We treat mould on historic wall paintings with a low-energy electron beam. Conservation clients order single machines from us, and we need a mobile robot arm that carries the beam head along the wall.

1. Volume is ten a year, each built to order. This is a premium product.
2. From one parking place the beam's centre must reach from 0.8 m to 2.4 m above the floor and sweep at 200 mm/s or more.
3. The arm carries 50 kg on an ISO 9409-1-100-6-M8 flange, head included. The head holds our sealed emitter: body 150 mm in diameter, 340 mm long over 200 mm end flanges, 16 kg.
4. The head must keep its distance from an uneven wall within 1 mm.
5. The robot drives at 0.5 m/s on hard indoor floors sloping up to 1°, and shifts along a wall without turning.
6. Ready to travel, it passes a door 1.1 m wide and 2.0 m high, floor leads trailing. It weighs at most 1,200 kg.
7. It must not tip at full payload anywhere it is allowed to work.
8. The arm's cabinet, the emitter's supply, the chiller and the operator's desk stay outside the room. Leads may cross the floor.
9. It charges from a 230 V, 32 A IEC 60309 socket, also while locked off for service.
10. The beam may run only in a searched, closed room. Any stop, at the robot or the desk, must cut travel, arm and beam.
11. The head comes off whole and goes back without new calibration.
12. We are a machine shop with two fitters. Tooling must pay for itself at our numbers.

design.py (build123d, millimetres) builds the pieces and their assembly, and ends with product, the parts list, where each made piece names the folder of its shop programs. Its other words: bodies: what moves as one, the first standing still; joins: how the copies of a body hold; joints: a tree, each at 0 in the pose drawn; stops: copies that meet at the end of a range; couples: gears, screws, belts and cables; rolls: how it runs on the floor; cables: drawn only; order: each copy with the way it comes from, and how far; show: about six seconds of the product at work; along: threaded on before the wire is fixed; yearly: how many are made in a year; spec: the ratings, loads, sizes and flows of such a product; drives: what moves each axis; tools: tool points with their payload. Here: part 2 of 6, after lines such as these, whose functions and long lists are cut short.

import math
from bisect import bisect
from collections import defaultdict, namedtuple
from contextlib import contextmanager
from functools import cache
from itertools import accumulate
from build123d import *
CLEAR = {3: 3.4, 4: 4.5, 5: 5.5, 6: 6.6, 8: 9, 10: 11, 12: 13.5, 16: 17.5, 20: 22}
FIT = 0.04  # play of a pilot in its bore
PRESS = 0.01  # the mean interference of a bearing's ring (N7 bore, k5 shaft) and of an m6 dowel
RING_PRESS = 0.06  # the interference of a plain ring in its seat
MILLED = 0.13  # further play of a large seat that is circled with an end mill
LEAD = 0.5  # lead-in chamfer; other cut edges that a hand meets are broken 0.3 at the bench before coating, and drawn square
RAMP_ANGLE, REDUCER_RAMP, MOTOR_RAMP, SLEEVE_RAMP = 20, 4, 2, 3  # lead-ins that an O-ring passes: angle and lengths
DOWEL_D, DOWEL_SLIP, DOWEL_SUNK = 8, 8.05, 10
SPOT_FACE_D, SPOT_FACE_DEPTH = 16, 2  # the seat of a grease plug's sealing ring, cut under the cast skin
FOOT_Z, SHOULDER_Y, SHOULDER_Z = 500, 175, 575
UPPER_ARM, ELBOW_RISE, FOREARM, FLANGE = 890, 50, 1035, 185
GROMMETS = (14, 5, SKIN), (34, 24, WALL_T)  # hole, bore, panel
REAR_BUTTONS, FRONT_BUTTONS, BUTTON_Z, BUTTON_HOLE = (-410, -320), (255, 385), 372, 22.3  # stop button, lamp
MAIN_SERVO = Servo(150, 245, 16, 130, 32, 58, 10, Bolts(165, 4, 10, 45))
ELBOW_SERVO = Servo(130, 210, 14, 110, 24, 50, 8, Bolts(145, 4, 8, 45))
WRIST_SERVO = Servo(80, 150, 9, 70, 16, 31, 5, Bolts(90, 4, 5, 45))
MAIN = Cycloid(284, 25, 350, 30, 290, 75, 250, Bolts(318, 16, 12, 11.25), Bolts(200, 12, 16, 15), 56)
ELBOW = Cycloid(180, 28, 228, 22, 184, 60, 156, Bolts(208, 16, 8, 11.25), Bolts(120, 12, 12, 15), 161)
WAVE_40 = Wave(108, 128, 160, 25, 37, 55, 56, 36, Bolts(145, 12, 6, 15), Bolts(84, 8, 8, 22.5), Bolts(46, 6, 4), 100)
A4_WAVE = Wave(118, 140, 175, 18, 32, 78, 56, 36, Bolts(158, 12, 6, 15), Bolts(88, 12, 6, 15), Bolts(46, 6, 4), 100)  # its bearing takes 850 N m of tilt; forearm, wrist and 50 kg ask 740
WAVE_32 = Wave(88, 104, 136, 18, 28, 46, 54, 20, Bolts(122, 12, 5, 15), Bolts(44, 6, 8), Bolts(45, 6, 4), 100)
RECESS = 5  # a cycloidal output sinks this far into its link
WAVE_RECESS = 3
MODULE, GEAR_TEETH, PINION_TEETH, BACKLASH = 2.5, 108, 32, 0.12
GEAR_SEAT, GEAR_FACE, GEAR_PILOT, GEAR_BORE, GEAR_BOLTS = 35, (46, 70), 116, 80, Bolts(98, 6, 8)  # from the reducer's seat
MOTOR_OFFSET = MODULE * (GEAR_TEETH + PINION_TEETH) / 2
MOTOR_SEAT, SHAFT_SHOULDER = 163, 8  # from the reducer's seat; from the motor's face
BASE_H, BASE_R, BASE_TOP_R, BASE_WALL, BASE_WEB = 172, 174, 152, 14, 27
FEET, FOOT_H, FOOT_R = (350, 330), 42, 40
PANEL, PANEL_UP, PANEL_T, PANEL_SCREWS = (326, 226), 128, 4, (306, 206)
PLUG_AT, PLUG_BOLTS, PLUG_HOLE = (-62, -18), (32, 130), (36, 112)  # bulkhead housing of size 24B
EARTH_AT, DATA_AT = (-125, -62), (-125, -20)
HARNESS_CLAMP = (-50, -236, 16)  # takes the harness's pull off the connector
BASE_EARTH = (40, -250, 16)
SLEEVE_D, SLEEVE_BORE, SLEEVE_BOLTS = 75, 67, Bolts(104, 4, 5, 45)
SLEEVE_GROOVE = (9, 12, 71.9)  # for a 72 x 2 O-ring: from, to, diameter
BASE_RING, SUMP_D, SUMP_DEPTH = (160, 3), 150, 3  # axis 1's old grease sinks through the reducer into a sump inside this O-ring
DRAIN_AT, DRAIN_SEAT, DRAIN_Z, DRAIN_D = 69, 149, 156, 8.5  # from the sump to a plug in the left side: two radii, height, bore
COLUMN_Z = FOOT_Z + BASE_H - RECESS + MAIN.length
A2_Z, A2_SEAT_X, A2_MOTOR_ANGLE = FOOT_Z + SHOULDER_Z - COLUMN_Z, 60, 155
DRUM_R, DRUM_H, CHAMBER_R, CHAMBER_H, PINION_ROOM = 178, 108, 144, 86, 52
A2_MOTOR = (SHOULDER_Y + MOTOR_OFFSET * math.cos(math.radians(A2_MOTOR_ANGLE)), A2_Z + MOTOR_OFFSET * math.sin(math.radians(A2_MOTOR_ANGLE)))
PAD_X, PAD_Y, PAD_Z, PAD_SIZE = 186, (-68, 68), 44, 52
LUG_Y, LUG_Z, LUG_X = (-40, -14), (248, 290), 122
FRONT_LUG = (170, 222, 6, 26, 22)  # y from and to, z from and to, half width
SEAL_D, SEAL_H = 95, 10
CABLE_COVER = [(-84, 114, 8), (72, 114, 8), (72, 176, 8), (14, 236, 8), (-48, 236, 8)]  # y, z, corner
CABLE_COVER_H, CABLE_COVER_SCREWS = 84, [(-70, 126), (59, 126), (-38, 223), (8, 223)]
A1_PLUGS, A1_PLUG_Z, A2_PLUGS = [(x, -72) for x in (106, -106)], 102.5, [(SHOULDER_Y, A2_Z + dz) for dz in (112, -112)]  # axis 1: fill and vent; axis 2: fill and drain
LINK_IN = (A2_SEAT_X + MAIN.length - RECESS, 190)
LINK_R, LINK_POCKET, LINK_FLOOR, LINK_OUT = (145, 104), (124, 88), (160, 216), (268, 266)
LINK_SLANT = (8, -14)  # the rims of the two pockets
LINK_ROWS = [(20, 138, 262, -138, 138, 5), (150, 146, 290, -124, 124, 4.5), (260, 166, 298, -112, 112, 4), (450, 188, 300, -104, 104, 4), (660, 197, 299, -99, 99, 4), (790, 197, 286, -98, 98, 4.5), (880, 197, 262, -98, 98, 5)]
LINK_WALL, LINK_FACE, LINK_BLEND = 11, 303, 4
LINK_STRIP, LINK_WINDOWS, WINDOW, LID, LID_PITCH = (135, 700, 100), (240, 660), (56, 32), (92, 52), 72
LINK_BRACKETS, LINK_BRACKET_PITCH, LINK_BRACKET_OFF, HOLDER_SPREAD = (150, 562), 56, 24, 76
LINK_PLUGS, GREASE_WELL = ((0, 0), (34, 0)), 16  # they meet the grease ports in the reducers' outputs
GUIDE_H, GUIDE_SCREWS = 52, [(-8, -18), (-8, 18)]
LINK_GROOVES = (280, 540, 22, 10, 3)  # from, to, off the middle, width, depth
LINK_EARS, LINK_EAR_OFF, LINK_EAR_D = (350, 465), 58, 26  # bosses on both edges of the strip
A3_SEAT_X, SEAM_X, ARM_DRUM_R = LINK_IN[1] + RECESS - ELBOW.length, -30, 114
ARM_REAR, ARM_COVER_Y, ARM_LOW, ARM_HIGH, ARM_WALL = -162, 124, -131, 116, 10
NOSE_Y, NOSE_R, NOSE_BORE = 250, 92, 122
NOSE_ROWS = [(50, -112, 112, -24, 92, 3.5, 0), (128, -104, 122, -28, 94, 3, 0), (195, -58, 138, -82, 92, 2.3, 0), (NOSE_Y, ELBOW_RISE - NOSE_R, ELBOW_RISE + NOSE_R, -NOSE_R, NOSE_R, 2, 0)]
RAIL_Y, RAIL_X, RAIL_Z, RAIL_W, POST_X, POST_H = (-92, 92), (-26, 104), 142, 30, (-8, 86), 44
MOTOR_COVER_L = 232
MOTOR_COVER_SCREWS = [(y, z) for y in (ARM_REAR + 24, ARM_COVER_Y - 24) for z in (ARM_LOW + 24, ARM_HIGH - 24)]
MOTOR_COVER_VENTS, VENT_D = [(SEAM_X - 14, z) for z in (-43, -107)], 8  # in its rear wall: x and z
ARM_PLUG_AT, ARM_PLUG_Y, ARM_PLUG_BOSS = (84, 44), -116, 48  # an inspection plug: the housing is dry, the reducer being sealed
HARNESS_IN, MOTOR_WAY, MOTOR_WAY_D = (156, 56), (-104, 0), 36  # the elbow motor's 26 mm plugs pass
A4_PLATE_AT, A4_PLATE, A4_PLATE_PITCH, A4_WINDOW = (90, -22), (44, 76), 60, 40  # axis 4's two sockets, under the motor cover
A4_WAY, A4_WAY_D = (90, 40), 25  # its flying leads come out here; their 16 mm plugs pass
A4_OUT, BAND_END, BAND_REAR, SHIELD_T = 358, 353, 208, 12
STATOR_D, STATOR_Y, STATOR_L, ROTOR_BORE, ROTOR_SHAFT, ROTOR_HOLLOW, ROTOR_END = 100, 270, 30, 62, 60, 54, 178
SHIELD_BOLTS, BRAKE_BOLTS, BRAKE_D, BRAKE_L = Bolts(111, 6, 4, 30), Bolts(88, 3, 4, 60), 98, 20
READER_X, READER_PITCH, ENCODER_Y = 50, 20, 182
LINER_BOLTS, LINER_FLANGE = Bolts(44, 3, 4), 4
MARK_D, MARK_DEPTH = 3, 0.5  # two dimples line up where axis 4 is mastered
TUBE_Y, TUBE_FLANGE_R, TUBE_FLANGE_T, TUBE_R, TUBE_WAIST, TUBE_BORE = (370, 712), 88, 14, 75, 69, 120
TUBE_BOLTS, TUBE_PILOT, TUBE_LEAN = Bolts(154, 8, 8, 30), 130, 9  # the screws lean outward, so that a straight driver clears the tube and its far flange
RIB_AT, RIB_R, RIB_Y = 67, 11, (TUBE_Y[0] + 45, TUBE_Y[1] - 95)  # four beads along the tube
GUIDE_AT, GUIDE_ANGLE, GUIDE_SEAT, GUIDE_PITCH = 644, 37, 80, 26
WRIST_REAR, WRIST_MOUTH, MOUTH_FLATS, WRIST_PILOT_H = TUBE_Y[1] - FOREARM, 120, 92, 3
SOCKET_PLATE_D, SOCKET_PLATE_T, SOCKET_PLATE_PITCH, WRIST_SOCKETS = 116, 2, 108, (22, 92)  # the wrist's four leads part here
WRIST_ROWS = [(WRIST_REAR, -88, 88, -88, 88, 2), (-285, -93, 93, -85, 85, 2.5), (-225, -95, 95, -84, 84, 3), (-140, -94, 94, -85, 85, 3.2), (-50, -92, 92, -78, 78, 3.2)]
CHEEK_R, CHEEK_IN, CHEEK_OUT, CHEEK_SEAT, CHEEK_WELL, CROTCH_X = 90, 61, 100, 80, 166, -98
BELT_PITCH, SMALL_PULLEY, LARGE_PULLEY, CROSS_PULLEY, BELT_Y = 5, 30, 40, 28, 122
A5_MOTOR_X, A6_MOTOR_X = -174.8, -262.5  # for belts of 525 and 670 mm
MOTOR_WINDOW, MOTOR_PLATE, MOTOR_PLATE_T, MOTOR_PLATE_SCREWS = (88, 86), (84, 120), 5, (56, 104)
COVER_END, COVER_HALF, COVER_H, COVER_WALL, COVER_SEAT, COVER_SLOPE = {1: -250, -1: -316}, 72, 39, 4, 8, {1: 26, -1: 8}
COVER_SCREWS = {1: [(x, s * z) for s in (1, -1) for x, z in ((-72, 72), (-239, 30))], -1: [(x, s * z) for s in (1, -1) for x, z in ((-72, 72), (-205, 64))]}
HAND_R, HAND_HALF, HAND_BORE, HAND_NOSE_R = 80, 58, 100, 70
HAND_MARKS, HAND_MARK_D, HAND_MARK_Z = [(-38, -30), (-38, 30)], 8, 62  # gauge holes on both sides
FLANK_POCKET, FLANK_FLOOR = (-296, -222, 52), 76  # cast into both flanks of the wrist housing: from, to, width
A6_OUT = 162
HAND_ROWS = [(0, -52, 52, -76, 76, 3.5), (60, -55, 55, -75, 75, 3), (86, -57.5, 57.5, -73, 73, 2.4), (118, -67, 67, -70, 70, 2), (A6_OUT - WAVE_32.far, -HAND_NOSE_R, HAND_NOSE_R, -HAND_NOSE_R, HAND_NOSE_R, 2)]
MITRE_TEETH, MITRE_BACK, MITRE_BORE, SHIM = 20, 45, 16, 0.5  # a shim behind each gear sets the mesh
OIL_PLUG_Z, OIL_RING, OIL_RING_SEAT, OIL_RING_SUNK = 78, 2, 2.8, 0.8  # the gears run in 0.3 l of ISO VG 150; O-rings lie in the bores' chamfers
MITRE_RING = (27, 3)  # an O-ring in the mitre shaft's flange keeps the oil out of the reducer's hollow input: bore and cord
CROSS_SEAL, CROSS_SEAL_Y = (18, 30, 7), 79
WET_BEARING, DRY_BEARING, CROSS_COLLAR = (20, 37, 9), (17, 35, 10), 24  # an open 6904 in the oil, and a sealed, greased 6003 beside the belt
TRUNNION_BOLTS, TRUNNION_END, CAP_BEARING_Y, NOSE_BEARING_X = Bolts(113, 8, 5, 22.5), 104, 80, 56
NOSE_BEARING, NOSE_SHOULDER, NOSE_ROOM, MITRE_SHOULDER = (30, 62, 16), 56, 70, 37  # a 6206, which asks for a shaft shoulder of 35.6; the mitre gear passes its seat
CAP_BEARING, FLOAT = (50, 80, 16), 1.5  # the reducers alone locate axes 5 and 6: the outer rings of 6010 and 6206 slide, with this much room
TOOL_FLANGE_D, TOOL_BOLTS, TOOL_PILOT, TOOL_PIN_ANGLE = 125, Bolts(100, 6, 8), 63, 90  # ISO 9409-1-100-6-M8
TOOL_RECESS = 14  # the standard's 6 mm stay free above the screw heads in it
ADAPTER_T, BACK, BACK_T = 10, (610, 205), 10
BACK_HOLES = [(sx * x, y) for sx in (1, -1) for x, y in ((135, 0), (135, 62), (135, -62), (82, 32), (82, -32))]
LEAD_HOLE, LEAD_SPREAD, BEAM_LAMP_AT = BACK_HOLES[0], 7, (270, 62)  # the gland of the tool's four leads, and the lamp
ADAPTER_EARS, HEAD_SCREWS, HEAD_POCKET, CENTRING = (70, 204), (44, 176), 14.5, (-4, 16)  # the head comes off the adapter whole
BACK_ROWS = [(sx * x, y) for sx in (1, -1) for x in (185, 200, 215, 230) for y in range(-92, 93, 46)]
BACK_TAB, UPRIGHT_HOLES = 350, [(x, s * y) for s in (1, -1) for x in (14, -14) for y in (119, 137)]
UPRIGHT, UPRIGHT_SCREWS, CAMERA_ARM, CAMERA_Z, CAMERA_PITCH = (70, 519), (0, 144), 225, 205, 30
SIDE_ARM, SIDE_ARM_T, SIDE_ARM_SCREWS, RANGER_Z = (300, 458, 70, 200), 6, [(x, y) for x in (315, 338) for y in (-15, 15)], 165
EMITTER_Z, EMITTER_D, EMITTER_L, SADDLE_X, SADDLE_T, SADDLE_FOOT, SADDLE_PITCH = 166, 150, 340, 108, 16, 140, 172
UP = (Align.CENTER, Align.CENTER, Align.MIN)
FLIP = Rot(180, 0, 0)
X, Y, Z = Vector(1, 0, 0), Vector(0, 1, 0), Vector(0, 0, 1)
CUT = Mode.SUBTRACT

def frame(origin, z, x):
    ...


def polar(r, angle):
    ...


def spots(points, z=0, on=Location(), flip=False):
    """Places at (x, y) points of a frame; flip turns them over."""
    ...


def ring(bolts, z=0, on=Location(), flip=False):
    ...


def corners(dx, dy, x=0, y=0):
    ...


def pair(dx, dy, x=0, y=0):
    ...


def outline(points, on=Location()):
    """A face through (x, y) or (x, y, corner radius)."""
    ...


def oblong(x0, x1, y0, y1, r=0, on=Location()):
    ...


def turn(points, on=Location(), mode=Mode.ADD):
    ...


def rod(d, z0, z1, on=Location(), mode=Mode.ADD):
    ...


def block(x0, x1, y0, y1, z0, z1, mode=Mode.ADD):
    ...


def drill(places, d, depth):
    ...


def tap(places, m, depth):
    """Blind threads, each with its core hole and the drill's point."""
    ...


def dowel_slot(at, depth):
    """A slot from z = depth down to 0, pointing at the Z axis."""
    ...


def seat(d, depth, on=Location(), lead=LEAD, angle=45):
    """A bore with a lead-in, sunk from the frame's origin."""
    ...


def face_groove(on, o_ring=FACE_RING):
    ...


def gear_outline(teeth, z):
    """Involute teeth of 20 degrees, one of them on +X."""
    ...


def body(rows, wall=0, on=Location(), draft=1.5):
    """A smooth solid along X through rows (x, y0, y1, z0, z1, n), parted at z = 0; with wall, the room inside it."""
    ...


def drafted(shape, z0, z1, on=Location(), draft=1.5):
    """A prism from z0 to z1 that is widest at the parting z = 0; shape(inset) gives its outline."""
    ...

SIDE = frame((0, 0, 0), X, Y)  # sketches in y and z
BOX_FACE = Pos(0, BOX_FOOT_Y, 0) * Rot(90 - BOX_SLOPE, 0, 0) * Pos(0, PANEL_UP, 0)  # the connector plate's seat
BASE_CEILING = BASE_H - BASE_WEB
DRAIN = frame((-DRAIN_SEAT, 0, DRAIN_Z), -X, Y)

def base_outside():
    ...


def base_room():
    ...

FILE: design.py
def make_base():
    with BuildPart() as base:
        add(base_outside())
        add(base_room(), mode=CUT)
        seat(MAIN.output + MILLED, RECESS, Pos(0, 0, BASE_H))
        face_groove(Pos(0, 0, BASE_H - RECESS), BASE_RING)
        drill([Pos(0, 0, BASE_H - RECESS)], SUMP_D, SUMP_DEPTH)
        rod(10, DRAIN_Z - 5, BASE_H, Pos(-DRAIN_AT, 0), CUT)
        rod(16, 0, 10, DRAIN, CUT)
        drill([DRAIN], DRAIN_D, DRAIN_SEAT - DRAIN_AT)
        drill([DRAIN], 10, 12)
        seat(SLEEVE_D + 0.1, BASE_WEB, Pos(0, 0, BASE_CEILING) * FLIP, SLEEVE_RAMP, RAMP_ANGLE)
        drill(ring(MAIN.output_bolts, BASE_H - RECESS), CLEAR[16], BASE_WEB)
        tap(ring(SLEEVE_BOLTS, BASE_CEILING, flip=True), 5, 12)
        drill(spots(corners(*FEET), FOOT_H), CLEAR[20], FOOT_H)
        drill(spots(corners(*PANEL_SCREWS), 0, BOX_FACE), 5, 14)
        drill([Pos(HARNESS_CLAMP)], 8, HARNESS_CLAMP[2])
        drill([Pos(BASE_EARTH)], 5, BASE_EARTH[2])
    return base.part


def make_connector_plate():
    with BuildPart() as plate:
        with BuildSketch():
            RectangleRounded(*PANEL, 4)
            with Locations(PLUG_AT):
                RectangleRounded(*PLUG_HOLE, 3, mode=CUT)
        extrude(amount=PANEL_T)
        drill(spots(corners(*PANEL_SCREWS), PANEL_T), CLEAR[5], PANEL_T)
        drill(spots(corners(*PLUG_BOLTS, *PLUG_AT), PANEL_T), 4, PANEL_T)
        drill(spots([EARTH_AT, DATA_AT], PANEL_T), BUTTON_HOLE, PANEL_T)
    return plate.part


SLEEVE_L = COLUMN_Z + DRUM_H - 2 - FOOT_Z - BASE_CEILING


def make_cable_sleeve():
    low, high, root = SLEEVE_GROOVE
    with BuildPart() as sleeve:  # lines axis 1 and keeps its grease from the cables
        turn([(SLEEVE_BORE / 2, -6, 1.5), (59, -6, LEAD), (59, 0), (SLEEVE_D / 2, 0), (SLEEVE_D / 2, SLEEVE_L, 1.5), (SLEEVE_BORE / 2, SLEEVE_L, 1)])
        turn([(root / 2, low), (SLEEVE_D, low), (SLEEVE_D, high), (root / 2, high)], mode=CUT)
        drill(ring(SLEEVE_BOLTS), CLEAR[5], 6)
    return sleeve.part


A1_SEAT = frame((0, 0, 0), -Z, -Y)  # Z runs to the reducer's output, X to the motor
A2_SEAT = frame((A2_SEAT_X, SHOULDER_Y, A2_Z), X, (0, *polar(1, A2_MOTOR_ANGLE)))
A1_MOTOR_FACE = frame((0, -MOTOR_OFFSET, MOTOR_SEAT), -Z, -X)  # Z runs along the shaft, X to the plugs
A2_MOTOR_FACE = frame((A2_SEAT_X - MOTOR_SEAT, *A2_MOTOR), X, -Y)
COLUMN_LEFT = A2_SEAT_X - DRUM_H
A2_PLUG_X = COLUMN_LEFT + SPOT_FACE_DEPTH
WEB_HOLLOW, WEB_WALL = [(-72, 118, 6), (186, 118, 6), (236, 164, 4), (175, 200), (40, 300), (-9, 300, 4)], 14
WEB_WINDOW = [(-56, 122, 6), (46, 122, 6), (46, 168, 10), (4, 208, 10), (-32, 208, 10)]


def column_web(i):
    """The upright: a drum round axis 2 that leans on a sloping back."""
    r = DRUM_R - i
    front, back = [(SHOULDER_Y + y, A2_Z + z) for y, z in (polar(r, -48), polar(r, 160))]
    edges = [Edge.make_three_point_arc(front, (SHOULDER_Y + polar(r, 50)[0], A2_Z + polar(r, 50)[1]), back)]
    feet = [back, (-108 + i, 60), (138 - i, 60), front]
    return Face(Wire(edges + [Edge.make_line(a, b) for a, b in zip(feet, feet[1:])]))


@cache
def column_outside():
    pad = MAIN_SERVO.side / 2 + 3
    with BuildPart() as column:
        turn([(0, 0), (DRUM_R, 0), (DRUM_R, DRUM_H - 18), (DRUM_R - 4, DRUM_H - 9), (DRUM_R - 14, DRUM_H - 4), (0, DRUM_H)])
        drafted(column_web, COLUMN_LEFT, A2_SEAT_X, SIDE)
        drafted(lambda i: oblong(i - pad, pad - i, i - pad, pad - i, 16, Pos(*A2_MOTOR)), A2_SEAT_X - MOTOR_SEAT, 30, SIDE)
        turn([(0, 24), (56, 26), (66, 38), (70, 118), (pad - 3, MOTOR_SEAT - 22), (0, MOTOR_SEAT - 22)], Pos(0, -MOTOR_OFFSET))
        drafted(lambda i: outline([(i - pad, MOTOR_SEAT), (i - pad, MOTOR_SEAT - 24 + i), (-22, 52 + i, 10), (pad - i, 52 + i), (pad - i, MOTOR_SEAT)], Pos(-MOTOR_OFFSET, 0)), -pad, pad, SIDE)
        drafted(lambda i: oblong(LUG_Y[0] + i, LUG_Y[1] - i, LUG_Z[0] + i, LUG_Z[1] - i, 5), 0, LUG_X, SIDE)
        root, tip, low, high, half = FRONT_LUG
        drafted(lambda i: oblong(root, tip - i, low + i, high - i, 4), -half, half, SIDE)
        for y in PAD_Y:
            drafted(lambda i: oblong(i - PAD_SIZE / 2 - 4, PAD_SIZE / 2 + 4 - i, i - PAD_SIZE / 2 - 4, PAD_SIZE / 2 + 4 - i, 10, Pos(y, PAD_Z)), -PAD_X, PAD_X, SIDE)
            fillet(column.edges(Select.NEW), 5)
    return column.part


def gear_chamber():
    """The room for centre gear and pinion, in a reducer's seat frame."""
    with BuildPart() as room:
        turn([(0, 0), (MAIN.spigot / 2 - 4, 0), (MAIN.spigot / 2 - 4, -MAIN.sunk - 4), (CHAMBER_R, -MAIN.sunk - 10), (CHAMBER_R, 8 - CHAMBER_H), (CHAMBER_R - 8, -CHAMBER_H), (0, -CHAMBER_H)])
        turn([(0, -38), (PINION_ROOM - 5, -38), (PINION_ROOM, -43), (PINION_ROOM + 3, -MOTOR_SEAT), (0, -MOTOR_SEAT)], Pos(MOTOR_OFFSET, 0))
    return room.part


@cache
def column_room():
    with BuildPart() as room:
        extrude(outline(WEB_HOLLOW, SIDE * Pos(0, 0, COLUMN_LEFT + WEB_WALL)), DRUM_H - 2 * WEB_WALL - 2)
        rod(2 * DRUM_R - 8, -DRUM_H, 0, A2_SEAT, CUT)
        with Locations(A1_SEAT, A2_SEAT):
            add(gear_chamber())
        rod(SLEEVE_D + 5, 0, DRUM_H + 30)
        extrude(outline(WEB_WINDOW, SIDE * Pos(0, 0, COLUMN_LEFT - 2)), DRUM_H + 2)
    return room.part


def make_column():
    with BuildPart() as column:
        add(column_outside())
        add(column_room(), mode=CUT)
        for reducer, motor in ((A1_SEAT, A1_MOTOR_FACE), (A2_SEAT, A2_MOTOR_FACE)):
            seat(MAIN.spigot + MILLED, MAIN.sunk + 10, reducer, REDUCER_RAMP, RAMP_ANGLE)
            tap(ring(MAIN.case_bolts, 0, reducer), 12, 24)
            seat(MAIN_SERVO.spigot + MILLED, 9, motor * FLIP, MOTOR_RAMP, RAMP_ANGLE)
            tap(ring(MAIN_SERVO.bolts, 0, motor, True), 10, 16)
        seat(SEAL_D, SEAL_H, A1_SEAT * Pos(0, 0, -CHAMBER_H))
        tap(spots(CABLE_COVER_SCREWS, A2_SEAT_X, SIDE), 4, 10)
        tap(spots([(y, PAD_Z) for y in PAD_Y], PAD_X, SIDE) + spots([(y, PAD_Z) for y in PAD_Y], -PAD_X, SIDE, True), 12, 18)
        drill(spots(A2_PLUGS, COLUMN_LEFT, SIDE, True), SPOT_FACE_D, SPOT_FACE_DEPTH)
        drill(spots(A2_PLUGS, COLUMN_LEFT, SIDE, True), 10, DRUM_H - CHAMBER_H)
        drill(spots(A1_PLUGS, DRUM_H), SPOT_FACE_D, DRUM_H - A1_PLUG_Z)
        drill(spots(A1_PLUGS, A1_PLUG_Z), 10, A1_PLUG_Z - CHAMBER_H)
    return column.part


def make_centre_gear():
    """Z runs from the reducer's seat into the chamber."""
    low, high = GEAR_FACE
    with BuildPart() as gear:
        extrude(gear_outline(GEAR_TEETH, low), high - low, dir=Z)
        turn([(0, GEAR_SEAT - 4), (66, GEAR_SEAT - 4, 1), (66, low), (0, low)])
        turn([(0, high), (118, high), (112, high - 12), (0, high - 12)], mode=CUT)
        rod(GEAR_BORE, 0, high, mode=CUT)
        seat(GEAR_PILOT, 4, Pos(0, 0, GEAR_SEAT - 4) * FLIP)
        drill(ring(GEAR_BOLTS, high), CLEAR[8], high)
    return gear.part


PINION_FACE = (MOTOR_SEAT - GEAR_FACE[1] - 2, MOTOR_SEAT - GEAR_FACE[0] + 2)
PINION_WASHER = PINION_FACE[1] - 18


def make_pinion():
    """Z runs from the motor's face along its shaft."""
    low, high = PINION_FACE
    with BuildPart() as pinion:
        extrude(gear_outline(PINION_TEETH, low), high - low, dir=Z)
        turn([(0, SHAFT_SHOULDER), (27, SHAFT_SHOULDER, 1), (27, low), (0, low)])
        seat(MAIN_SERVO.shaft, high, Pos(0, 0, SHAFT_SHOULDER) * FLIP)
        rod(45, PINION_WASHER, high, mode=CUT)
        block(0, MAIN_SERVO.shaft / 2 + 3.3, -MAIN_SERVO.key / 2, MAIN_SERVO.key / 2, 0, PINION_WASHER, CUT)
    return pinion.part


def make_cable_cover():
    """On the column's right face, in y and z; the harness hose leaves its outer face."""
    middle = Vector(-8, 168)
    inner = [(*tuple((Vector(y, z) - middle) * 0.93 + middle)[:2], 6) for y, z, _ in CABLE_COVER]
    with BuildPart() as cover:
        extrude(outline(CABLE_COVER), CABLE_COVER_H)
        fillet(cover.edges().group_by(Axis.Z)[-1], 6)
        extrude(outline(inner), CABLE_COVER_H - 4, mode=CUT)
        with Locations(*spots(CABLE_COVER_SCREWS)):
            Cylinder(9, CABLE_COVER_H - 3, align=UP)
        drill(spots(CABLE_COVER_SCREWS, CABLE_COVER_H), CLEAR[4], CABLE_COVER_H)
        drill(spots(CABLE_COVER_SCREWS, CABLE_COVER_H), 8.5, CABLE_COVER_H - 6)
        drill(spots([(20, 156)], CABLE_COVER_H), 40, 5)
    return cover.part


# ---------------------------------------------------------------- link arm

LINK_ENDS = [frame((x, 0, 0), Y, X) for x in (0, UPPER_ARM)]  # Z runs outward along axes 2 and 3
LINK_TOP = frame((0, LINK_FACE, 0), Y, X)
LINK_PLUG_SEATS = [end * Pos(*plug, floor - SPOT_FACE_DEPTH) for end, plug, floor in zip(LINK_ENDS, LINK_PLUGS, LINK_FLOOR)]
LINK_TUNNELS = ((80, 190, 222, 62), (740, 830, 246, 46))  # from, to, Y, diameter


def output_dowel(reducer, z):
    """Pressed into the link, it slips into a reducer's output between two of the screws and clocks it."""
    return Pos(reducer.output_bolts.pcd / 2, 0, z)


def link_lid(x, size, y=0, on=Location()):
    return oblong(x - size[1] / 2, x + size[1] / 2, -size[0] / 2, size[0] / 2, size[1] / 2 - 1, on * Pos(0, 0, y))


def link_boss(k):
    """The barrel round axis 2 or 3; its rim slants toward the link's end and is drafted from the parting."""
    rim = LINK_ENDS[k] * Pos(0, 0, LINK_OUT[k]) * Rot(0, -LINK_SLANT[k], 0)
    with BuildPart() as boss:
        rod(2 * LINK_R[k], LINK_IN[k], LINK_OUT[k] + 60, LINK_ENDS[k])
        extrude(outline([(-200, -5), (0, 0), (200, -5), (200, 120), (-200, 120)], rim * SIDE), 250, both=True, mode=CUT)
    return boss.part


@cache
def link_outside():
    with BuildPart() as link:
        add([link_boss(0), link_boss(1)])
        add(body(LINK_ROWS))
        fillet(link.edges(Select.NEW), LINK_BLEND)
        drafted(lambda i: oblong(LINK_STRIP[0] + i, LINK_STRIP[1] - i, 255, LINK_FACE), -LINK_STRIP[2] / 2, LINK_STRIP[2] / 2, draft=6)
        r = LINK_EAR_D / 2
        for x in LINK_EARS:
            for turned in (0, 180):
                ear = LINK_TOP * Pos(x, 0) * Rot(0, 0, turned) * Pos(0, LINK_EAR_OFF, -1.5) * Rot(-3, 0, 0)
                extrude(outline([(-r - 2, -r), (r + 2, -r), (r, r, r - 1), (-r, r, r - 1)], ear), -r)
    return link.part


@cache
def link_room():
    with BuildPart() as room:
        add(body(LINK_ROWS, LINK_WALL))
        for end, r in zip(LINK_ENDS, LINK_R):
            rod(2 * r - 6, 0, LINK_FACE, end, CUT)
        for x0, x1 in ((0, 92), (UPPER_ARM - 62, UPPER_ARM)):
            block(x0, x1, 0, LINK_FACE, -150, 150, CUT)
        for end, r, floor in zip(LINK_ENDS, LINK_POCKET, LINK_FLOOR):
            turn([(0, floor), (r - 7, floor), (r - 4, floor + 4), (r + 3, LINK_FACE + 5), (0, LINK_FACE + 5)], end)
        for x0, x1, y, d in LINK_TUNNELS:
            rod(d, x0, x1, frame((0, y, 0), X, Y))
        for x in LINK_WINDOWS:
            extrude(link_lid(x, WINDOW, 5, LINK_TOP), -45)
    return room.part


def make_link_arm():
    start, end, off, width, depth = LINK_GROOVES
    with BuildPart() as link:
        add(link_outside())
        add(link_room(), mode=CUT)
        for place, inner, floor, plug, reducer in zip(LINK_ENDS, LINK_IN, LINK_FLOOR, LINK_PLUGS, (MAIN, ELBOW)):
            seat(reducer.output + MILLED, RECESS, place * Pos(0, 0, inner) * FLIP)
            face_groove(place * Pos(0, 0, inner + RECESS) * FLIP)
            drill(ring(reducer.output_bolts, floor, place), CLEAR[reducer.output_bolts.m], floor - inner)
            turn([(0, 0), (DOWEL_D / 2, 0), (DOWEL_D / 2, DOWEL_SUNK), (0, DOWEL_SUNK + 0.3 * DOWEL_D)], place * output_dowel(reducer, inner + RECESS), CUT)
            turn([(0, 0), (GREASE_WELL / 2, 0), (GREASE_WELL / 2, 6), (0, 6 + 0.3 * GREASE_WELL)], place * Pos(*plug, inner + RECESS), CUT)
            drill(spots([plug], floor, place), SPOT_FACE_D, SPOT_FACE_DEPTH)
            drill(spots([plug], floor, place), 10, floor - inner)
        with BuildSketch(Plane(LINK_TOP)):
            with Locations(pair(0, 2 * off, (start + end) / 2)):
                SlotOverall(end - start, width)
        extrude(amount=-depth, mode=CUT)
        tap(spots(GUIDE_SCREWS, LINK_FLOOR[1], LINK_ENDS[1]), 5, 10)
        tap(spots([p for x in LINK_WINDOWS for p in pair(0, LID_PITCH, x)], 0, LINK_TOP), 4, 7)
        drill(spots([p for x in LINK_BRACKETS for p in pair(0, LINK_BRACKET_PITCH, x)], 0, LINK_TOP), 8, 30)
    return link.part


def make_harness_guide():
    """In the elbow pocket; the harness is tied into its groove."""
    with BuildPart() as guide:
        loft([oblong(-30, 18, -34, 34, 6), oblong(-30, 6, -30, 30, 6, Pos(0, 0, GUIDE_H))], ruled=True)
        rod(38, 0, GUIDE_H, Pos(-45, 0), CUT)
        drill(spots(GUIDE_SCREWS, GUIDE_H), CLEAR[5], GUIDE_H)
        drill(spots(GUIDE_SCREWS, GUIDE_H), 10, GUIDE_H - 8)
    return guide.part


def make_link_lid():
    with BuildPart() as lid:
        extrude(link_lid(0, LID), 3)
        drill(spots(pair(0, LID_PITCH), 3), CLEAR[4], 3)
    return lid.part


# ---------------------------------------------------------------- arm housing and axis 4

A3_SEAT = frame((A3_SEAT_X, 0, 0), X, Y)
A3_MOTOR_FACE = frame((SEAM_X, 0, 0), X, -Y)
A4_AXIS = frame((0, 0, ELBOW_RISE), Y, Z)  # Z runs along the forearm
ARM_PLUG = frame((ARM_PLUG_AT[0], ARM_PLUG_Y, ARM_PLUG_AT[1]), -Y, X)
A4_SOCKETS = frame((SEAM_X, *A4_PLATE_AT), -X, -Y)

POSTS = [(x, y) for x in POST_X for y in RAIL_Y]


def arm_section(x, inset, round_off=0):
    """The housing's outline in y and z; round_off draws it in toward the drum."""
    blend = lambda flat, drum: flat + (drum - flat) * round_off
    r = ARM_DRUM_R - 2
    return oblong(blend(ARM_REAR, -r) + inset, blend(ARM_COVER_Y, r) - inset, blend(ARM_LOW, -r) + inset, blend(ARM_HIGH, r) - inset, blend(24, r - 6) - inset * 0.8, SIDE * Pos(0, 0, x))


@cache
def arm_outside():
    with BuildPart() as arm:
        loft([arm_section(SEAM_X, 0), arm_section(0, -0.8)], ruled=True)
        loft([arm_section(0, -0.8), arm_section(40, 1, 0.14), arm_section(80, 2, 0.55), arm_section(118, 4, 1)])
        add(body(NOSE_ROWS, on=SIDE))
        fillet(arm.edges(Select.NEW), 14)
        for y in RAIL_Y:
            drafted(lambda i: oblong(y - RAIL_W / 2 + i, y + RAIL_W / 2 - i, 30, RAIL_Z), *RAIL_X, SIDE)
            fillet(arm.edges(Select.NEW), 4)
        turn([(0, 0), (ARM_DRUM_R + 2.6, 0), (ARM_DRUM_R, A3_SEAT_X), (0, A3_SEAT_X)], SIDE)
    return arm.part


@cache
def arm_room():
    with BuildPart() as room:
        loft([arm_section(SEAM_X + 16, ARM_WALL + 2), arm_section(40, ARM_WALL + 3, 0.14), arm_section(76, ARM_WALL + 6, 0.55), arm_section(102, ARM_WALL + 12, 1)])
        rod(ELBOW.spigot - 8, 60, A3_SEAT_X, SIDE)
        rod(ELBOW_SERVO.spigot - 8, SEAM_X, 0, SIDE)
        loft([oblong(-10, 70, -84, 96, 30, frame((0, 70, 0), -Y, X)), oblong(-16, 74, -78, 104, 38, frame((0, 132, 0), -Y, X)), oblong(-58, 60, -14, 110, 56, frame((0, 186, 0), -Y, X))], ruled=True)
        rod(NOSE_BORE - 8, 176, NOSE_Y, A4_AXIS)
        turn([(0, -11), (ARM_PLUG_BOSS / 2 - 4, -11), (ARM_PLUG_BOSS / 2, 0), (ARM_PLUG_BOSS / 2, 40), (0, 40)], ARM_PLUG, CUT)
    return room.part


def make_arm_housing():
    with BuildPart() as arm:
        add(arm_outside())
        add(arm_room(), mode=CUT)
        seat(ELBOW.spigot + MILLED, ELBOW.sunk + 12, A3_SEAT, REDUCER_RAMP, RAMP_ANGLE)
        tap(ring(ELBOW.case_bolts, 0, A3_SEAT), 8, 16)
        seat(ELBOW_SERVO.spigot + MILLED, 18, A3_MOTOR_FACE * FLIP)
        drill(ring(ELBOW_SERVO.bolts, 0, A3_MOTOR_FACE, True), 8, 17)
        drill(spots([MOTOR_WAY], SEAM_X, SIDE, True), MOTOR_WAY_D, 17)
        drill(spots([A4_WAY], SEAM_X, SIDE, True), A4_WAY_D, 17)
        drill([A4_SOCKETS], A4_WINDOW, 17)
        drill(spots(pair(0, A4_PLATE_PITCH), 0, A4_SOCKETS), 5, 17)
        drill(spots(MOTOR_COVER_SCREWS, SEAM_X, SIDE, True), 5, 17)
        seat(NOSE_BORE + MILLED, NOSE_Y - 176, A4_AXIS * Pos(0, 0, NOSE_Y))
        tap(ring(A4_WAVE.case_bolts, NOSE_Y, A4_AXIS), 6, 22)
        drill(spots([HARNESS_IN], 100, SIDE), 40, 50)
        rod(32, 0, 40, ARM_PLUG, CUT)
        drill([ARM_PLUG], 10, 16)
        tap(spots(POSTS, RAIL_Z), 8, 14)
    return arm.part


def make_elbow_socket_plate():
    with BuildPart() as plate:
        with BuildSketch():
            RectangleRounded(*A4_PLATE, 6)
        extrude(amount=SOCKET_PLATE_T)
        drill(spots(pair(0, WRIST_SOCKETS[0]), SOCKET_PLATE_T), 12.5, SOCKET_PLATE_T)
        drill(spots(pair(0, A4_PLATE_PITCH), SOCKET_PLATE_T), CLEAR[5], SOCKET_PLATE_T)
    return plate.part


def motor_cover_section(t, inset):
    rear, front, low, high = [a + (b - a) * t for a, b in ((ARM_REAR, -124), (ARM_COVER_Y, 88), (ARM_LOW, -90), (ARM_HIGH, 86))]
    return oblong(rear + inset, front - inset, low + inset, high - inset, 24 + 8 * t - inset, SIDE * Pos(0, 0, SEAM_X - t * MOTOR_COVER_L))


def make_motor_cover():
    with BuildPart() as cover:
        loft([motor_cover_section(0, 0), motor_cover_section(0.5, -5), motor_cover_section(1, 0)])
        fillet(cover.edges().group_by(Axis.X)[0], 12)
        loft([motor_cover_section(0, 4), motor_cover_section(0.5, -1), motor_cover_section(0.97, 6)], mode=CUT)
        with Locations(*spots(MOTOR_COVER_SCREWS, SEAM_X, SIDE, True)):
            Cylinder(21.5, 8, align=UP)
        drill(spots(MOTOR_COVER_SCREWS, SEAM_X, SIDE), CLEAR[5], 8)
        drill(spots(MOTOR_COVER_SCREWS, SEAM_X - 8, SIDE), 12, MOTOR_COVER_L)
        drill([frame((x, ARM_REAR - 2, z), -Y, X) for x, z in MOTOR_COVER_VENTS], VENT_D, 12)
    return cover.part


A4_SEAT_Y, A4_INPUT_Y = A4_OUT - A4_WAVE.far, A4_OUT - A4_WAVE.length
BAND_MARK, FLANGE_MARK = frame((NOSE_R, 0, BAND_END - 6), X, Y), frame((TUBE_FLANGE_R, 0, A4_OUT + 2), X, Y)
TUBE_SCREWS = [[Rot(0, 0, TUBE_BOLTS.start + 360 * k / TUBE_BOLTS.count) * Pos(TUBE_BOLTS.pcd / 2, 0, y) * Rot(0, lean, 0) for k in range(TUBE_BOLTS.count)]
               for y, lean in zip(TUBE_Y, (TUBE_LEAN, 180 - TUBE_LEAN))]  # on the rear and the front joint face; Z points to the head


def make_band():
    """Houses the axis 4 motor and shrouds its reducer."""
    pilot, stator = (NOSE_BORE - FIT) / 2, STATOR_D / 2
    with BuildPart() as band:
        turn([(stator, BAND_REAR, LEAD), (pilot, BAND_REAR, LEAD), (pilot, NOSE_Y), (NOSE_R, NOSE_Y, 1.5), (NOSE_R, BAND_END, 1.5), (A4_WAVE.od / 2 + 0.5, BAND_END, LEAD), (A4_WAVE.od / 2 + 0.5, A4_SEAT_Y),
              (A4_WAVE.case / 2, A4_SEAT_Y, LEAD), (A4_WAVE.case / 2, A4_INPUT_Y + 3), (stator - 2, A4_INPUT_Y + 3), (stator - 2, STATOR_Y), (stator, STATOR_Y)])
        drill(ring(A4_WAVE.case_bolts, A4_SEAT_Y), CLEAR[6], A4_SEAT_Y - NOSE_Y)
        tap(ring(SHIELD_BOLTS, BAND_REAR, flip=True), 4, 10)
        drill([BAND_MARK], MARK_D, MARK_DEPTH)
    return band.part


def make_rotor_shaft():
    journal = (ROTOR_SHAFT + PRESS) / 2  # for a 6812 bearing
    with BuildPart() as shaft:
        turn([(ROTOR_HOLLOW / 2, ROTOR_END), (journal, ROTOR_END, LEAD), (journal, BAND_REAR + BRAKE_L), (ROTOR_BORE / 2 - 0.02, BAND_REAR + BRAKE_L, LEAD), (ROTOR_BORE / 2 - 0.02, STATOR_Y), (34, STATOR_Y), (34, A4_INPUT_Y + 3, LEAD),
              (A4_WAVE.input / 2, A4_INPUT_Y + 3, LEAD), (A4_WAVE.input / 2, A4_INPUT_Y), (A4_WAVE.bore / 2, A4_INPUT_Y), (A4_WAVE.bore / 2, A4_INPUT_Y - 6), (ROTOR_HOLLOW / 2, A4_INPUT_Y - 6)])
        drill(ring(A4_WAVE.input_bolts, A4_INPUT_Y), CLEAR[4], 6)
    return shaft.part


SHIELD_Y = BAND_REAR - SHIELD_T
SHIELD_WAY = polar(44.5, 120)


def make_end_shield():
    bore = (78 - PRESS) / 2  # for a 6812 bearing
    with BuildPart() as shield:
        turn([(36, SHIELD_Y), (NOSE_BORE / 2 - 1, SHIELD_Y, LEAD), (NOSE_BORE / 2 - 1, BAND_REAR), (STATOR_D / 2 - FIT / 2, BAND_REAR), (STATOR_D / 2 - FIT / 2, BAND_REAR + 2, LEAD), (bore, BAND_REAR + 2, LEAD), (bore, SHIELD_Y + 3), (36, SHIELD_Y + 3)])
        drill(ring(SHIELD_BOLTS, BAND_REAR), CLEAR[4], SHIELD_T)
        drill(ring(BRAKE_BOLTS, BAND_REAR + 2), 4, SHIELD_T + 2)
        tap(spots(pair(0, READER_PITCH, READER_X), SHIELD_Y, flip=True), 3, 6)
        drill(spots([SHIELD_WAY], BAND_REAR + 2), 7, SHIELD_T + 2)
    return shield.part


def make_forearm_flange():
    face = A4_OUT - WAVE_RECESS
    with BuildPart() as flange:
        turn([(17, A4_OUT), (A4_WAVE.output / 2, A4_OUT), (A4_WAVE.output / 2, face, LEAD), (TUBE_FLANGE_R, face, 1), (TUBE_FLANGE_R, TUBE_Y[0], 1), ((TUBE_PILOT - FIT) / 2, TUBE_Y[0]), ((TUBE_PILOT - FIT) / 2, TUBE_Y[0] + 3, LEAD), (17, TUBE_Y[0] + 3, LEAD)])
        drill(ring(A4_WAVE.output_bolts, TUBE_Y[0] + 3), CLEAR[6], 20)
        drill([place * Pos(0, 0, 1) for place in TUBE_SCREWS[0]], 8, 20)
        tap(ring(LINER_BOLTS, TUBE_Y[0] + 3), 4, 10)
        drill([FLANGE_MARK], MARK_D, MARK_DEPTH)
    return flange.part


def make_wrist_sleeve():
    with BuildPart() as sleeve:  # keeps the wrist's cables off the spinning shaft
        seat_y = TUBE_Y[0] + 3
        turn([(14, ROTOR_END - 2, 1), (16.6, ROTOR_END - 2, LEAD), (16.6, seat_y), (28, seat_y), (28, seat_y + LINER_FLANGE), (14, seat_y + LINER_FLANGE, 1.5)])
        drill(ring(LINER_BOLTS, seat_y + LINER_FLANGE), CLEAR[4], LINER_FLANGE)
    return sleeve.part


GUIDE_FACE = frame((GUIDE_SEAT, 0, GUIDE_AT), X, Y)
TUBE_ENDS = [Pos(0, 0, TUBE_Y[0]) * FLIP, Pos(0, 0, TUBE_Y[1])]
TUBE_HOLES = [Rot(0, 0, GUIDE_ANGLE) * place * Pos(0, 0, TUBE_FLANGE_T + 1) for end in TUBE_SCREWS for place in end]


def flange_back(r):
    """The tube's flanges are this thick at radius r: their backs are square to the leaning screws."""
    lean = math.radians(TUBE_LEAN)
    return TUBE_FLANGE_T / math.cos(lean) - (r - TUBE_BOLTS.pcd / 2) * math.tan(lean)


def tube_barrel():
    (rear, front), root, rim = TUBE_Y, flange_back(TUBE_WAIST), flange_back(TUBE_FLANGE_R)
    with BuildPart() as tube:
        with BuildSketch(Plane.XZ):
            with BuildLine():
                Polyline((TUBE_WAIST, rear + root + 4), (TUBE_WAIST, rear + root), (TUBE_FLANGE_R, rear + rim), (TUBE_FLANGE_R, rear), (0, rear), (0, front), (TUBE_FLANGE_R, front), (TUBE_FLANGE_R, front - rim), (TUBE_WAIST, front - root), (TUBE_WAIST, front - root - 4))
                ThreePointArc((TUBE_WAIST, front - root - 4), (TUBE_R, (rear + front) / 2), (TUBE_WAIST, rear + root + 4))
            make_face()
        revolve(axis=Axis.Z)
    return tube.part


@cache
def tube_outside():
    with BuildPart() as rib:
        Cylinder(RIB_R, RIB_Y[1] - RIB_Y[0], align=UP, rotation=(0, 0, 180))
        fillet(rib.edges().filter_by(GeomType.CIRCLE), RIB_R - 1)
    with BuildPart() as tube:
        add(tube_barrel())
        loft([oblong(-26, 26, -16, 16, 8, GUIDE_FACE * Pos(0, 0, -20)), oblong(-21, 21, -12, 12, 6, GUIDE_FACE)], ruled=True)
        fillet(tube.edges(Select.NEW), 4)
        with Locations((0, 0, RIB_Y[0])), PolarLocations(RIB_AT, 4):
            add(rib.part)
    return tube.part


def bore_tube():
    rod(TUBE_BORE, *TUBE_Y, mode=CUT)
    for end in TUBE_ENDS:
        seat(TUBE_PILOT, 4, end)


def make_forearm_tube():
    with BuildPart() as tube:
        add(tube_outside())
        bore_tube()
        drill(TUBE_HOLES, CLEAR[8], TUBE_FLANGE_T + 2)
        tap(spots(pair(GUIDE_PITCH, 0), 0, GUIDE_FACE), 5, 10)
    return tube.part


# ---------------------------------------------------------------- wrist

def cheek(side, y=0):
    """A frame on axis 5 whose Z points out of that side of the wrist."""
    return frame((0, side * y, 0), side * Y, X)


def cheek_outline(side, inset=0, y=0, short=0):
    """The belt cover's rim: a circle round axis 5, drawn out over the motor."""
    r, end, half, c = CHEEK_R - inset, COVER_END[side] + inset + short, COVER_HALF - inset, 26 - inset
    lean = math.degrees(math.asin((CHEEK_R - COVER_HALF) / -(end + c)))
    at = lambda x, z, radius, angle, s: (x + polar(radius, angle)[0], s * (z + polar(radius, angle)[1]))
    edges = [Edge.make_three_point_arc(at(0, 0, r, 90 + lean, 1), (r, 0), at(0, 0, r, 90 + lean, -1)), Edge.make_line((end, half - c), (end, c - half))]
    for s in (1, -1):
        corner = [at(end + c, half - c, c, angle, s) for angle in (90 + lean, 135, 180)]
        edges += [Edge.make_line(at(0, 0, r, 90 + lean, s), corner[0]), Edge.make_three_point_arc(*corner)]
    face = Face(Wire(edges))
    return Pos(0, 0, y) * (face if face.normal_at().Z > 0 else -face)


WRIST_FOOT = frame((WRIST_REAR, 0, 0), -X, Y)
WRIST_TAPS, WRIST_TAP_DEPTH = [frame((-FOREARM, 0, 0), X, Y) * place * Pos(0, 0, 1) for place in TUBE_SCREWS[1]], 20
WRIST_MOTOR_X = {1: A5_MOTOR_X, -1: A6_MOTOR_X}
CHEEK_FLARE = [(CHEEK_IN, 0), (CHEEK_IN + 1.6, 74), (CHEEK_IN + 13, 88), (CHEEK_IN + 13.6, 110)]  # the wrist body swings past it
CROTCH = [(CROTCH_X, 0), (CROTCH_X - 8, 18), (CROTCH_X - 72, 110), (120, 110), (120, 0)]


@cache
def wrist_outside():
    with BuildPart() as gap:
        extrude(outline(CROTCH[:-1] + [(x, -z) for x, z in CROTCH[3:0:-1]], cheek(1)), CHEEK_OUT, both=True)
        half = [(y, -z) for y, z in CHEEK_FLARE[:0:-1]] + CHEEK_FLARE
        extrude(outline(half + [(-y, -z) for y, z in half], SIDE), 200, both=True, mode=Mode.INTERSECT)
    gap = gap.part
    with BuildPart() as wrist:
        add(body(WRIST_ROWS))
        for side in (1, -1):
            extrude(cheek(side) * cheek_outline(side, 0, CHEEK_OUT), CHEEK_IN - 12 - CHEEK_OUT)
        add(gap, mode=CUT)
        start, end, wide = FLANK_POCKET
        for flank in (Location(), FLIP):
            loft([oblong(start - i, end + i, -wide / 2 - i, wide / 2 + i, 14 + i, flank * Pos(0, 0, FLANK_FLOOR + 2 * i)) for i in (0, 6)], ruled=True, mode=CUT)
    return wrist.part


def wrist_mouth(z):
    """The opening in the foot; its two flats leave lands for the socket plate."""
    x, y = MOUTH_FLATS / 2, math.sqrt(WRIST_MOUTH ** 2 - MOUTH_FLATS ** 2) / 2
    edges = [Edge.make_three_point_arc((s * x, s * y), (0, s * WRIST_MOUTH / 2), (-s * x, s * y)) for s in (1, -1)]
    return WRIST_FOOT * Pos(0, 0, z) * Face(Wire(edges + [Edge.make_line((s * x, -s * y), (s * x, s * y)) for s in (1, -1)]))


@cache
def wrist_room():
    with BuildPart() as room:
        extrude(outline([(-304, -58, 10), (-160, -58, 10), (-122, -28, 10), (-122, 28, 10), (-160, 58, 10), (-304, 58, 10)], cheek(1)), 60, both=True)
        extrude(wrist_mouth(WRIST_PILOT_H), 30 + WRIST_PILOT_H, dir=X)
        for side, x in WRIST_MOTOR_X.items():
            extrude(oblong(x - MOTOR_WINDOW[0] / 2, x + MOTOR_WINDOW[0] / 2, -MOTOR_WINDOW[1] / 2, MOTOR_WINDOW[1] / 2, 8, cheek(side, 40)), CHEEK_OUT - 40)
    return room.part


def make_wrist_housing():
    with BuildPart() as wrist:
        add(wrist_outside())
        rod(TUBE_PILOT - MILLED, 0, WRIST_PILOT_H, WRIST_FOOT)
        add(wrist_room(), mode=CUT)
        tap(WRIST_TAPS, 8, WRIST_TAP_DEPTH)
        tap(spots(pair(SOCKET_PLATE_PITCH, 0), WRIST_PILOT_H, WRIST_FOOT), 4, 10)
        for side, x in WRIST_MOTOR_X.items():
            rod(CHEEK_WELL, CHEEK_SEAT, CHEEK_OUT, cheek(side), CUT)
            seat(WAVE_40.case + MILLED, CHEEK_SEAT - CHEEK_IN, cheek(side, CHEEK_SEAT))
            drill(ring(WAVE_40.case_bolts, CHEEK_SEAT, cheek(side)), 6, CHEEK_SEAT - CHEEK_IN)
            tap(spots(corners(*MOTOR_PLATE_SCREWS, x), CHEEK_OUT, cheek(side)), 5, 10)
            tap(spots(COVER_SCREWS[side], CHEEK_OUT, cheek(side)), 4, 9)
    return wrist.part


def make_socket_plate():
    with BuildPart() as plate:
        rod(SOCKET_PLATE_D, 0, SOCKET_PLATE_T)
        drill(spots(corners(*WRIST_SOCKETS), SOCKET_PLATE_T), 12.5, SOCKET_PLATE_T)
        drill(spots(pair(SOCKET_PLATE_PITCH, 0), SOCKET_PLATE_T), CLEAR[4], SOCKET_PLATE_T)
    return plate.part


@cache
def cover_outside(side):
    with BuildPart() as cover:
        loft([cheek_outline(side), cheek_outline(side, 2, COVER_H, COVER_SLOPE[side])], ruled=True)
        fillet(cover.edges().group_by(Axis.Z)[-1], 12)
    return cover.part


@cache
def cover_room(side):
    slope, t = COVER_SLOPE[side], COVER_WALL
    with BuildPart() as room:
        loft([cheek_outline(side, t), cheek_outline(side, t + 1.5, COVER_H - 11, 0.7 * slope), cheek_outline(side, t + 8, COVER_H - t, slope)], ruled=True)
        for x, y in COVER_SCREWS[side]:  # each boss runs into the nearest wall
            extrude(oblong(-9, 30, -9, 9, 8.5, Pos(x, y) * Rot(0, 0, math.copysign(90, y) if abs(y) > COVER_HALF / 2 else 180)), COVER_H, mode=CUT)
    return room.part


def belt_cover(side):
    with BuildPart() as cover:
        add(cover_outside(side))
        add(cover_room(side), mode=CUT)
        drill(spots(COVER_SCREWS[side], COVER_H), CLEAR[4], COVER_H)
        drill(spots(COVER_SCREWS[side], COVER_H), 8.5, COVER_H - COVER_SEAT)
    return cover.part


def make_a5_cover():
    return belt_cover(1)


def make_a6_cover():
    return belt_cover(-1)


def make_motor_plate():
    """Its slots tension the belt."""
    with BuildPart() as plate:
        with BuildSketch():
            RectangleRounded(*MOTOR_PLATE, 8)
            Circle(WRIST_SERVO.spigot / 2 + 0.15, mode=CUT)
            with Locations(corners(*MOTOR_PLATE_SCREWS)):
                SlotCenterToCenter(4, CLEAR[5], mode=CUT)
        extrude(amount=MOTOR_PLATE_T)
        drill(ring(WRIST_SERVO.bolts, MOTOR_PLATE_T), 5, MOTOR_PLATE_T)
    return plate.part


HAND_NOSE = frame((A6_OUT - WAVE_32.far, 0, 0), X, Y)
HAND_WEB = HAND_HALF - 14
OIL_PLUGS = [turned * Pos(0, 0, OIL_PLUG_Z) for turned in (Location(), FLIP)]  # fill and drain
NOSE_SEAT_X, NOSE_FLOOR_X = NOSE_BEARING_X + NOSE_BEARING[2] + FLOAT, NOSE_BEARING_X - FLOAT
WET_BEARING_Y = MITRE_BACK + 3


@cache
def hand_outside():
    with BuildPart() as hand:
        with BuildSketch(Plane.XY):
            with BuildLine():
                ThreePointArc((HAND_R - 9, -HAND_HALF), (HAND_R + 2, 0), (HAND_R - 9, HAND_HALF))
                Polyline((HAND_R - 9, HAND_HALF), (0, HAND_HALF), (0, -HAND_HALF), (HAND_R - 9, -HAND_HALF))
            make_face()
        revolve(axis=Axis.Y)
        add(body(HAND_ROWS))
    return hand.part


def make_wrist_body():
    nose = A6_OUT - WAVE_32.far
    with BuildPart() as hand:
        add(hand_outside())
        seat(HAND_BORE, HAND_HALF + HAND_WEB, cheek(-1, HAND_HALF), OIL_RING_SEAT)
        seat(WAVE_40.output + MILLED, WAVE_RECESS, cheek(1, HAND_HALF))
        drill(ring(WAVE_40.output_bolts, HAND_HALF, cheek(1)), CLEAR[8], HAND_HALF - HAND_WEB)
        tap(ring(TRUNNION_BOLTS, HAND_HALF, cheek(-1)), 5, 10)
        seat(WAVE_32.case + MILLED, 14, HAND_NOSE, OIL_RING_SEAT)
        rod(NOSE_ROOM, NOSE_SEAT_X - nose, 0, HAND_NOSE, CUT)
        seat(NOSE_BEARING[1] + FIT / 2, NOSE_SEAT_X - NOSE_FLOOR_X, HAND_NOSE * Pos(0, 0, NOSE_SEAT_X - nose))  # the outer ring floats
        rod(NOSE_SHOULDER, 30 - nose, 0, HAND_NOSE, CUT)
        tap(ring(WAVE_32.case_bolts, 0, HAND_NOSE), 5, 12)
        drill([plug * Pos(0, 0, 6) for plug in OIL_PLUGS], 16, 6)
        drill(spots(HAND_MARKS, HAND_R) + spots(HAND_MARKS, HAND_R, FLIP), HAND_MARK_D, HAND_R - HAND_MARK_Z)
        drill(OIL_PLUGS, 10, OIL_PLUG_Z - HAND_BORE / 2 + 2)
    return hand.part


def make_trunnion():
    """Carries the wrist body's free side and the cross shaft."""
    pilot, stub = (HAND_BORE - FIT) / 2, (CAP_BEARING[0] + PRESS) / 2
    wet, dry, wet_floor, dry_floor = (WET_BEARING[1] - PRESS) / 2, (DRY_BEARING[1] - PRESS) / 2, WET_BEARING_Y + WET_BEARING[2], TRUNNION_END - DRY_BEARING[2]
    seal, stop = CROSS_SEAL[1] / 2, CROSS_SEAL_Y + CROSS_SEAL[2]
    with BuildPart() as trunnion:
        turn([(wet, WET_BEARING_Y, LEAD), (24, WET_BEARING_Y, 1), (24, HAND_HALF - 5), (pilot, HAND_HALF - 5, LEAD), (pilot, HAND_HALF), (62.5, HAND_HALF), (62.5, HAND_HALF + 7, LEAD), (29, HAND_HALF + 7), (29, CAP_BEARING_Y), (stub, CAP_BEARING_Y),
              (stub, TRUNNION_END, LEAD), (dry, TRUNNION_END, LEAD), (dry, dry_floor), (seal - 1.5, dry_floor), (seal - 1.5, stop), (seal, stop), (seal, wet_floor, LEAD), (wet, wet_floor)])
        drill(ring(TRUNNION_BOLTS, HAND_HALF + 7), CLEAR[5], 7)
    return trunnion.part


def make_bearing_cap():
    """The 6010's outer ring floats in its H7 bore."""
    pilot, bore, end = (WAVE_40.case - FIT) / 2, (CAP_BEARING[1] + FIT / 2) / 2, CAP_BEARING_Y + CAP_BEARING[2]
    with BuildPart() as cap:
        turn([(bore, CHEEK_SEAT - 5, LEAD), (pilot, CHEEK_SEAT - 5, LEAD), (pilot, CHEEK_SEAT), (WAVE_40.od / 2, CHEEK_SEAT), (WAVE_40.od / 2, CHEEK_SEAT + 12, LEAD), (48, CHEEK_SEAT + 12), (48, end + 4, 1), (36, end + 4), (36, end + FLOAT), (bore, end + FLOAT)])
        drill(ring(WAVE_40.case_bolts, CHEEK_SEAT + 12), CLEAR[6], 12)
    return cap.part


KEY_L, KEY_W = 16, 5
PULLEY_Y = BELT_Y - 18
MITRE_KEY, PULLEY_KEY = MITRE_BACK - 12, PULLEY_Y + 13


def keyway(z):
    """For a DIN 6885 key 5 x 5 in a 16 mm shaft."""
    extrude(frame((MITRE_BORE / 2 - 3, 0, z), X, Z) * oblong(-KEY_L / 2, KEY_L / 2, -KEY_W / 2, KEY_W / 2, KEY_W / 2 - 0.01), 4, mode=CUT)


def cross_journals():
    """The ground steps in r and z. Each ends in a ramp, so that the seal's lip meets no edge and neither bearing rubs its track."""
    radii = [(WET_BEARING[0] + PRESS) / 2, CROSS_SEAL[0] / 2, (DRY_BEARING[0] + PRESS) / 2, MITRE_BORE / 2 - 0.01]
    ends = [WET_BEARING_Y + WET_BEARING[2] + 3, CROSS_SEAL_Y + CROSS_SEAL[2] + 3, PULLEY_Y]
    ramps = [[(big, z - (big - small) / math.tan(math.radians(RAMP_ANGLE))), (small, z)] for big, small, z in zip(radii, radii[1:], ends)]
    return [(radii[0], WET_BEARING_Y), *(point for ramp in ramps for point in ramp)]


def make_cross_shaft():
    end, collar = MITRE_BORE / 2 - 0.01, CROSS_COLLAR / 2
    with BuildPart() as shaft:
        turn([(0, 21), (end, 21, LEAD), (end, MITRE_BACK + SHIM), (collar, MITRE_BACK + SHIM), (collar, WET_BEARING_Y), *cross_journals(), (end, PULLEY_Y + 27, LEAD), (0, PULLEY_Y + 27)])
        keyway(MITRE_KEY)
        keyway(PULLEY_KEY)
    return shaft.part


A6_INPUT_X = A6_OUT - WAVE_32.length


def make_mitre_shaft():
    """Bolted to the reducer's input, whose bearings take the gear's 60 N of thrust; the 6206 takes its radial load."""
    end, journal, pilot = MITRE_BORE / 2 - 0.01, (NOSE_BEARING[0] + PRESS) / 2, (WAVE_32.bore - FIT) / 2
    shoulder, stop, rim = MITRE_SHOULDER / 2, NOSE_BEARING_X + NOSE_BEARING[2], WAVE_32.input / 2
    with BuildPart() as shaft:
        turn([(0, 21), (end, 21, LEAD), (end, MITRE_BACK + SHIM), (journal, MITRE_BACK + SHIM, LEAD), (journal, stop), (shoulder, stop), (shoulder, A6_INPUT_X - 6), (rim, A6_INPUT_X - 6, LEAD), (rim, A6_INPUT_X),
              (pilot, A6_INPUT_X), (pilot, A6_INPUT_X + 4, LEAD), (0, A6_INPUT_X + 4)])
        keyway(MITRE_KEY)
        face_groove(Pos(0, 0, A6_INPUT_X), MITRE_RING)
        drill(ring(WAVE_32.input_bolts, A6_INPUT_X), CLEAR[4], 6)
    return shaft.part


TOOL_PIN = polar(TOOL_BOLTS.pcd / 2, TOOL_PIN_ANGLE)


def make_tool_flange():
    """ISO 9409-1-100-6-M8; its face is z = 0."""
    back = A6_OUT - FLANGE
    with BuildPart() as flange:
        turn([(0, back), (WAVE_32.output / 2, back), (WAVE_32.output / 2, back - WAVE_RECESS, LEAD), (52, back - WAVE_RECESS, LEAD), (52, -18), (TOOL_FLANGE_D / 2, -18, 1), (TOOL_FLANGE_D / 2, 0, 1), (TOOL_PILOT / 2, 0, LEAD), (TOOL_PILOT / 2, -TOOL_RECESS), (0, -TOOL_RECESS)])
        drill(ring(WAVE_32.output_bolts, -TOOL_RECESS), CLEAR[8], -TOOL_RECESS - back)
        tap(ring(TOOL_BOLTS), 8, 12)
        drill(spots([TOOL_PIN]), DOWEL_D, DOWEL_SUNK)
    return flange.part


# ---------------------------------------------------------------- tool

BACK_Z = ADAPTER_T + BACK_T
SADDLE_SCREWS = corners(2 * SADDLE_X, SADDLE_FOOT + 30)
CAMERA_ARM_Y = UPRIGHT[1] / 2 + 3
CAMERA_ARM_SCREWS = pair(30, 0, 0, CAMERA_ARM_Y - 30)
CAMERA_ARM_T, GUSSET, ARM_TAB = 4, (16, 92, 170), 48  # start, height and end of a camera arm's gusset
GUSSET_SCREWS = [turned * frame((-UPRIGHT[0] / 2, CAMERA_ARM_Y - GUSSET[1] + 12, BACK_T / 2), -X, Y) for turned in (Location(), Rot(0, 0, 180))]  # in the upright's edges


ADAPTER_BORE = TOOL_PILOT - FIT - RING_PRESS


def make_tool_adapter():
    """It stays on the flange; the head is screwed to its two ears, outside the emitter's shadow."""
    with BuildPart() as adapter:
        with BuildSketch():
            Circle(TOOL_FLANGE_D / 2)
            RectangleRounded(*ADAPTER_EARS, 6)
        extrude(amount=ADAPTER_T)
        seat(ADAPTER_BORE, ADAPTER_T, Pos(0, 0, ADAPTER_T))
        drill(ring(TOOL_BOLTS, ADAPTER_T), CLEAR[8], ADAPTER_T)
        dowel_slot(TOOL_PIN, ADAPTER_T)
        drill(spots(corners(*HEAD_SCREWS), ADAPTER_T), 8, ADAPTER_T)
        drill(spots(pair(*UPRIGHT_SCREWS), ADAPTER_T), CLEAR[6], ADAPTER_T)
    return adapter.part


def make_centring_ring():
    """Pressed through the adapter, it pilots in the flange and in the back plate."""
    pilot, (low, high) = (TOOL_PILOT - FIT) / 2, CENTRING
    with BuildPart() as centring:
        turn([(20, low), (pilot, low, LEAD), (pilot, high, LEAD), (20, high)])
    return centring.part


def make_back_plate():
    with BuildPart() as plate:
        with BuildSketch():
            RectangleRounded(*BACK, 4)
            RectangleRounded(2 * BACK_TAB, SIDE_ARM[2], 4)
        extrude(amount=BACK_T)
        seat(TOOL_PILOT, BACK_T, FLIP)
        drill(ring(TOOL_BOLTS, BACK_T), HEAD_POCKET, BACK_T)
        dowel_slot(TOOL_PIN, BACK_T)
        drill(spots(BACK_HOLES, BACK_T), GROMMETS[1][0], BACK_T)
        drill(spots([BEAM_LAMP_AT], BACK_T), BUTTON_HOLE, BACK_T)
        drill(spots(BACK_ROWS, BACK_T), 7.5, BACK_T)
        drill(spots(SADDLE_SCREWS + corners(*HEAD_SCREWS), BACK_T), CLEAR[8], BACK_T)
        drill(spots([(s * x, y) for s in (1, -1) for x, y in SIDE_ARM_SCREWS], BACK_T), CLEAR[6], BACK_T)
        drill(spots(pair(*UPRIGHT_SCREWS), BACK_T), 6, BACK_T)
    return plate.part
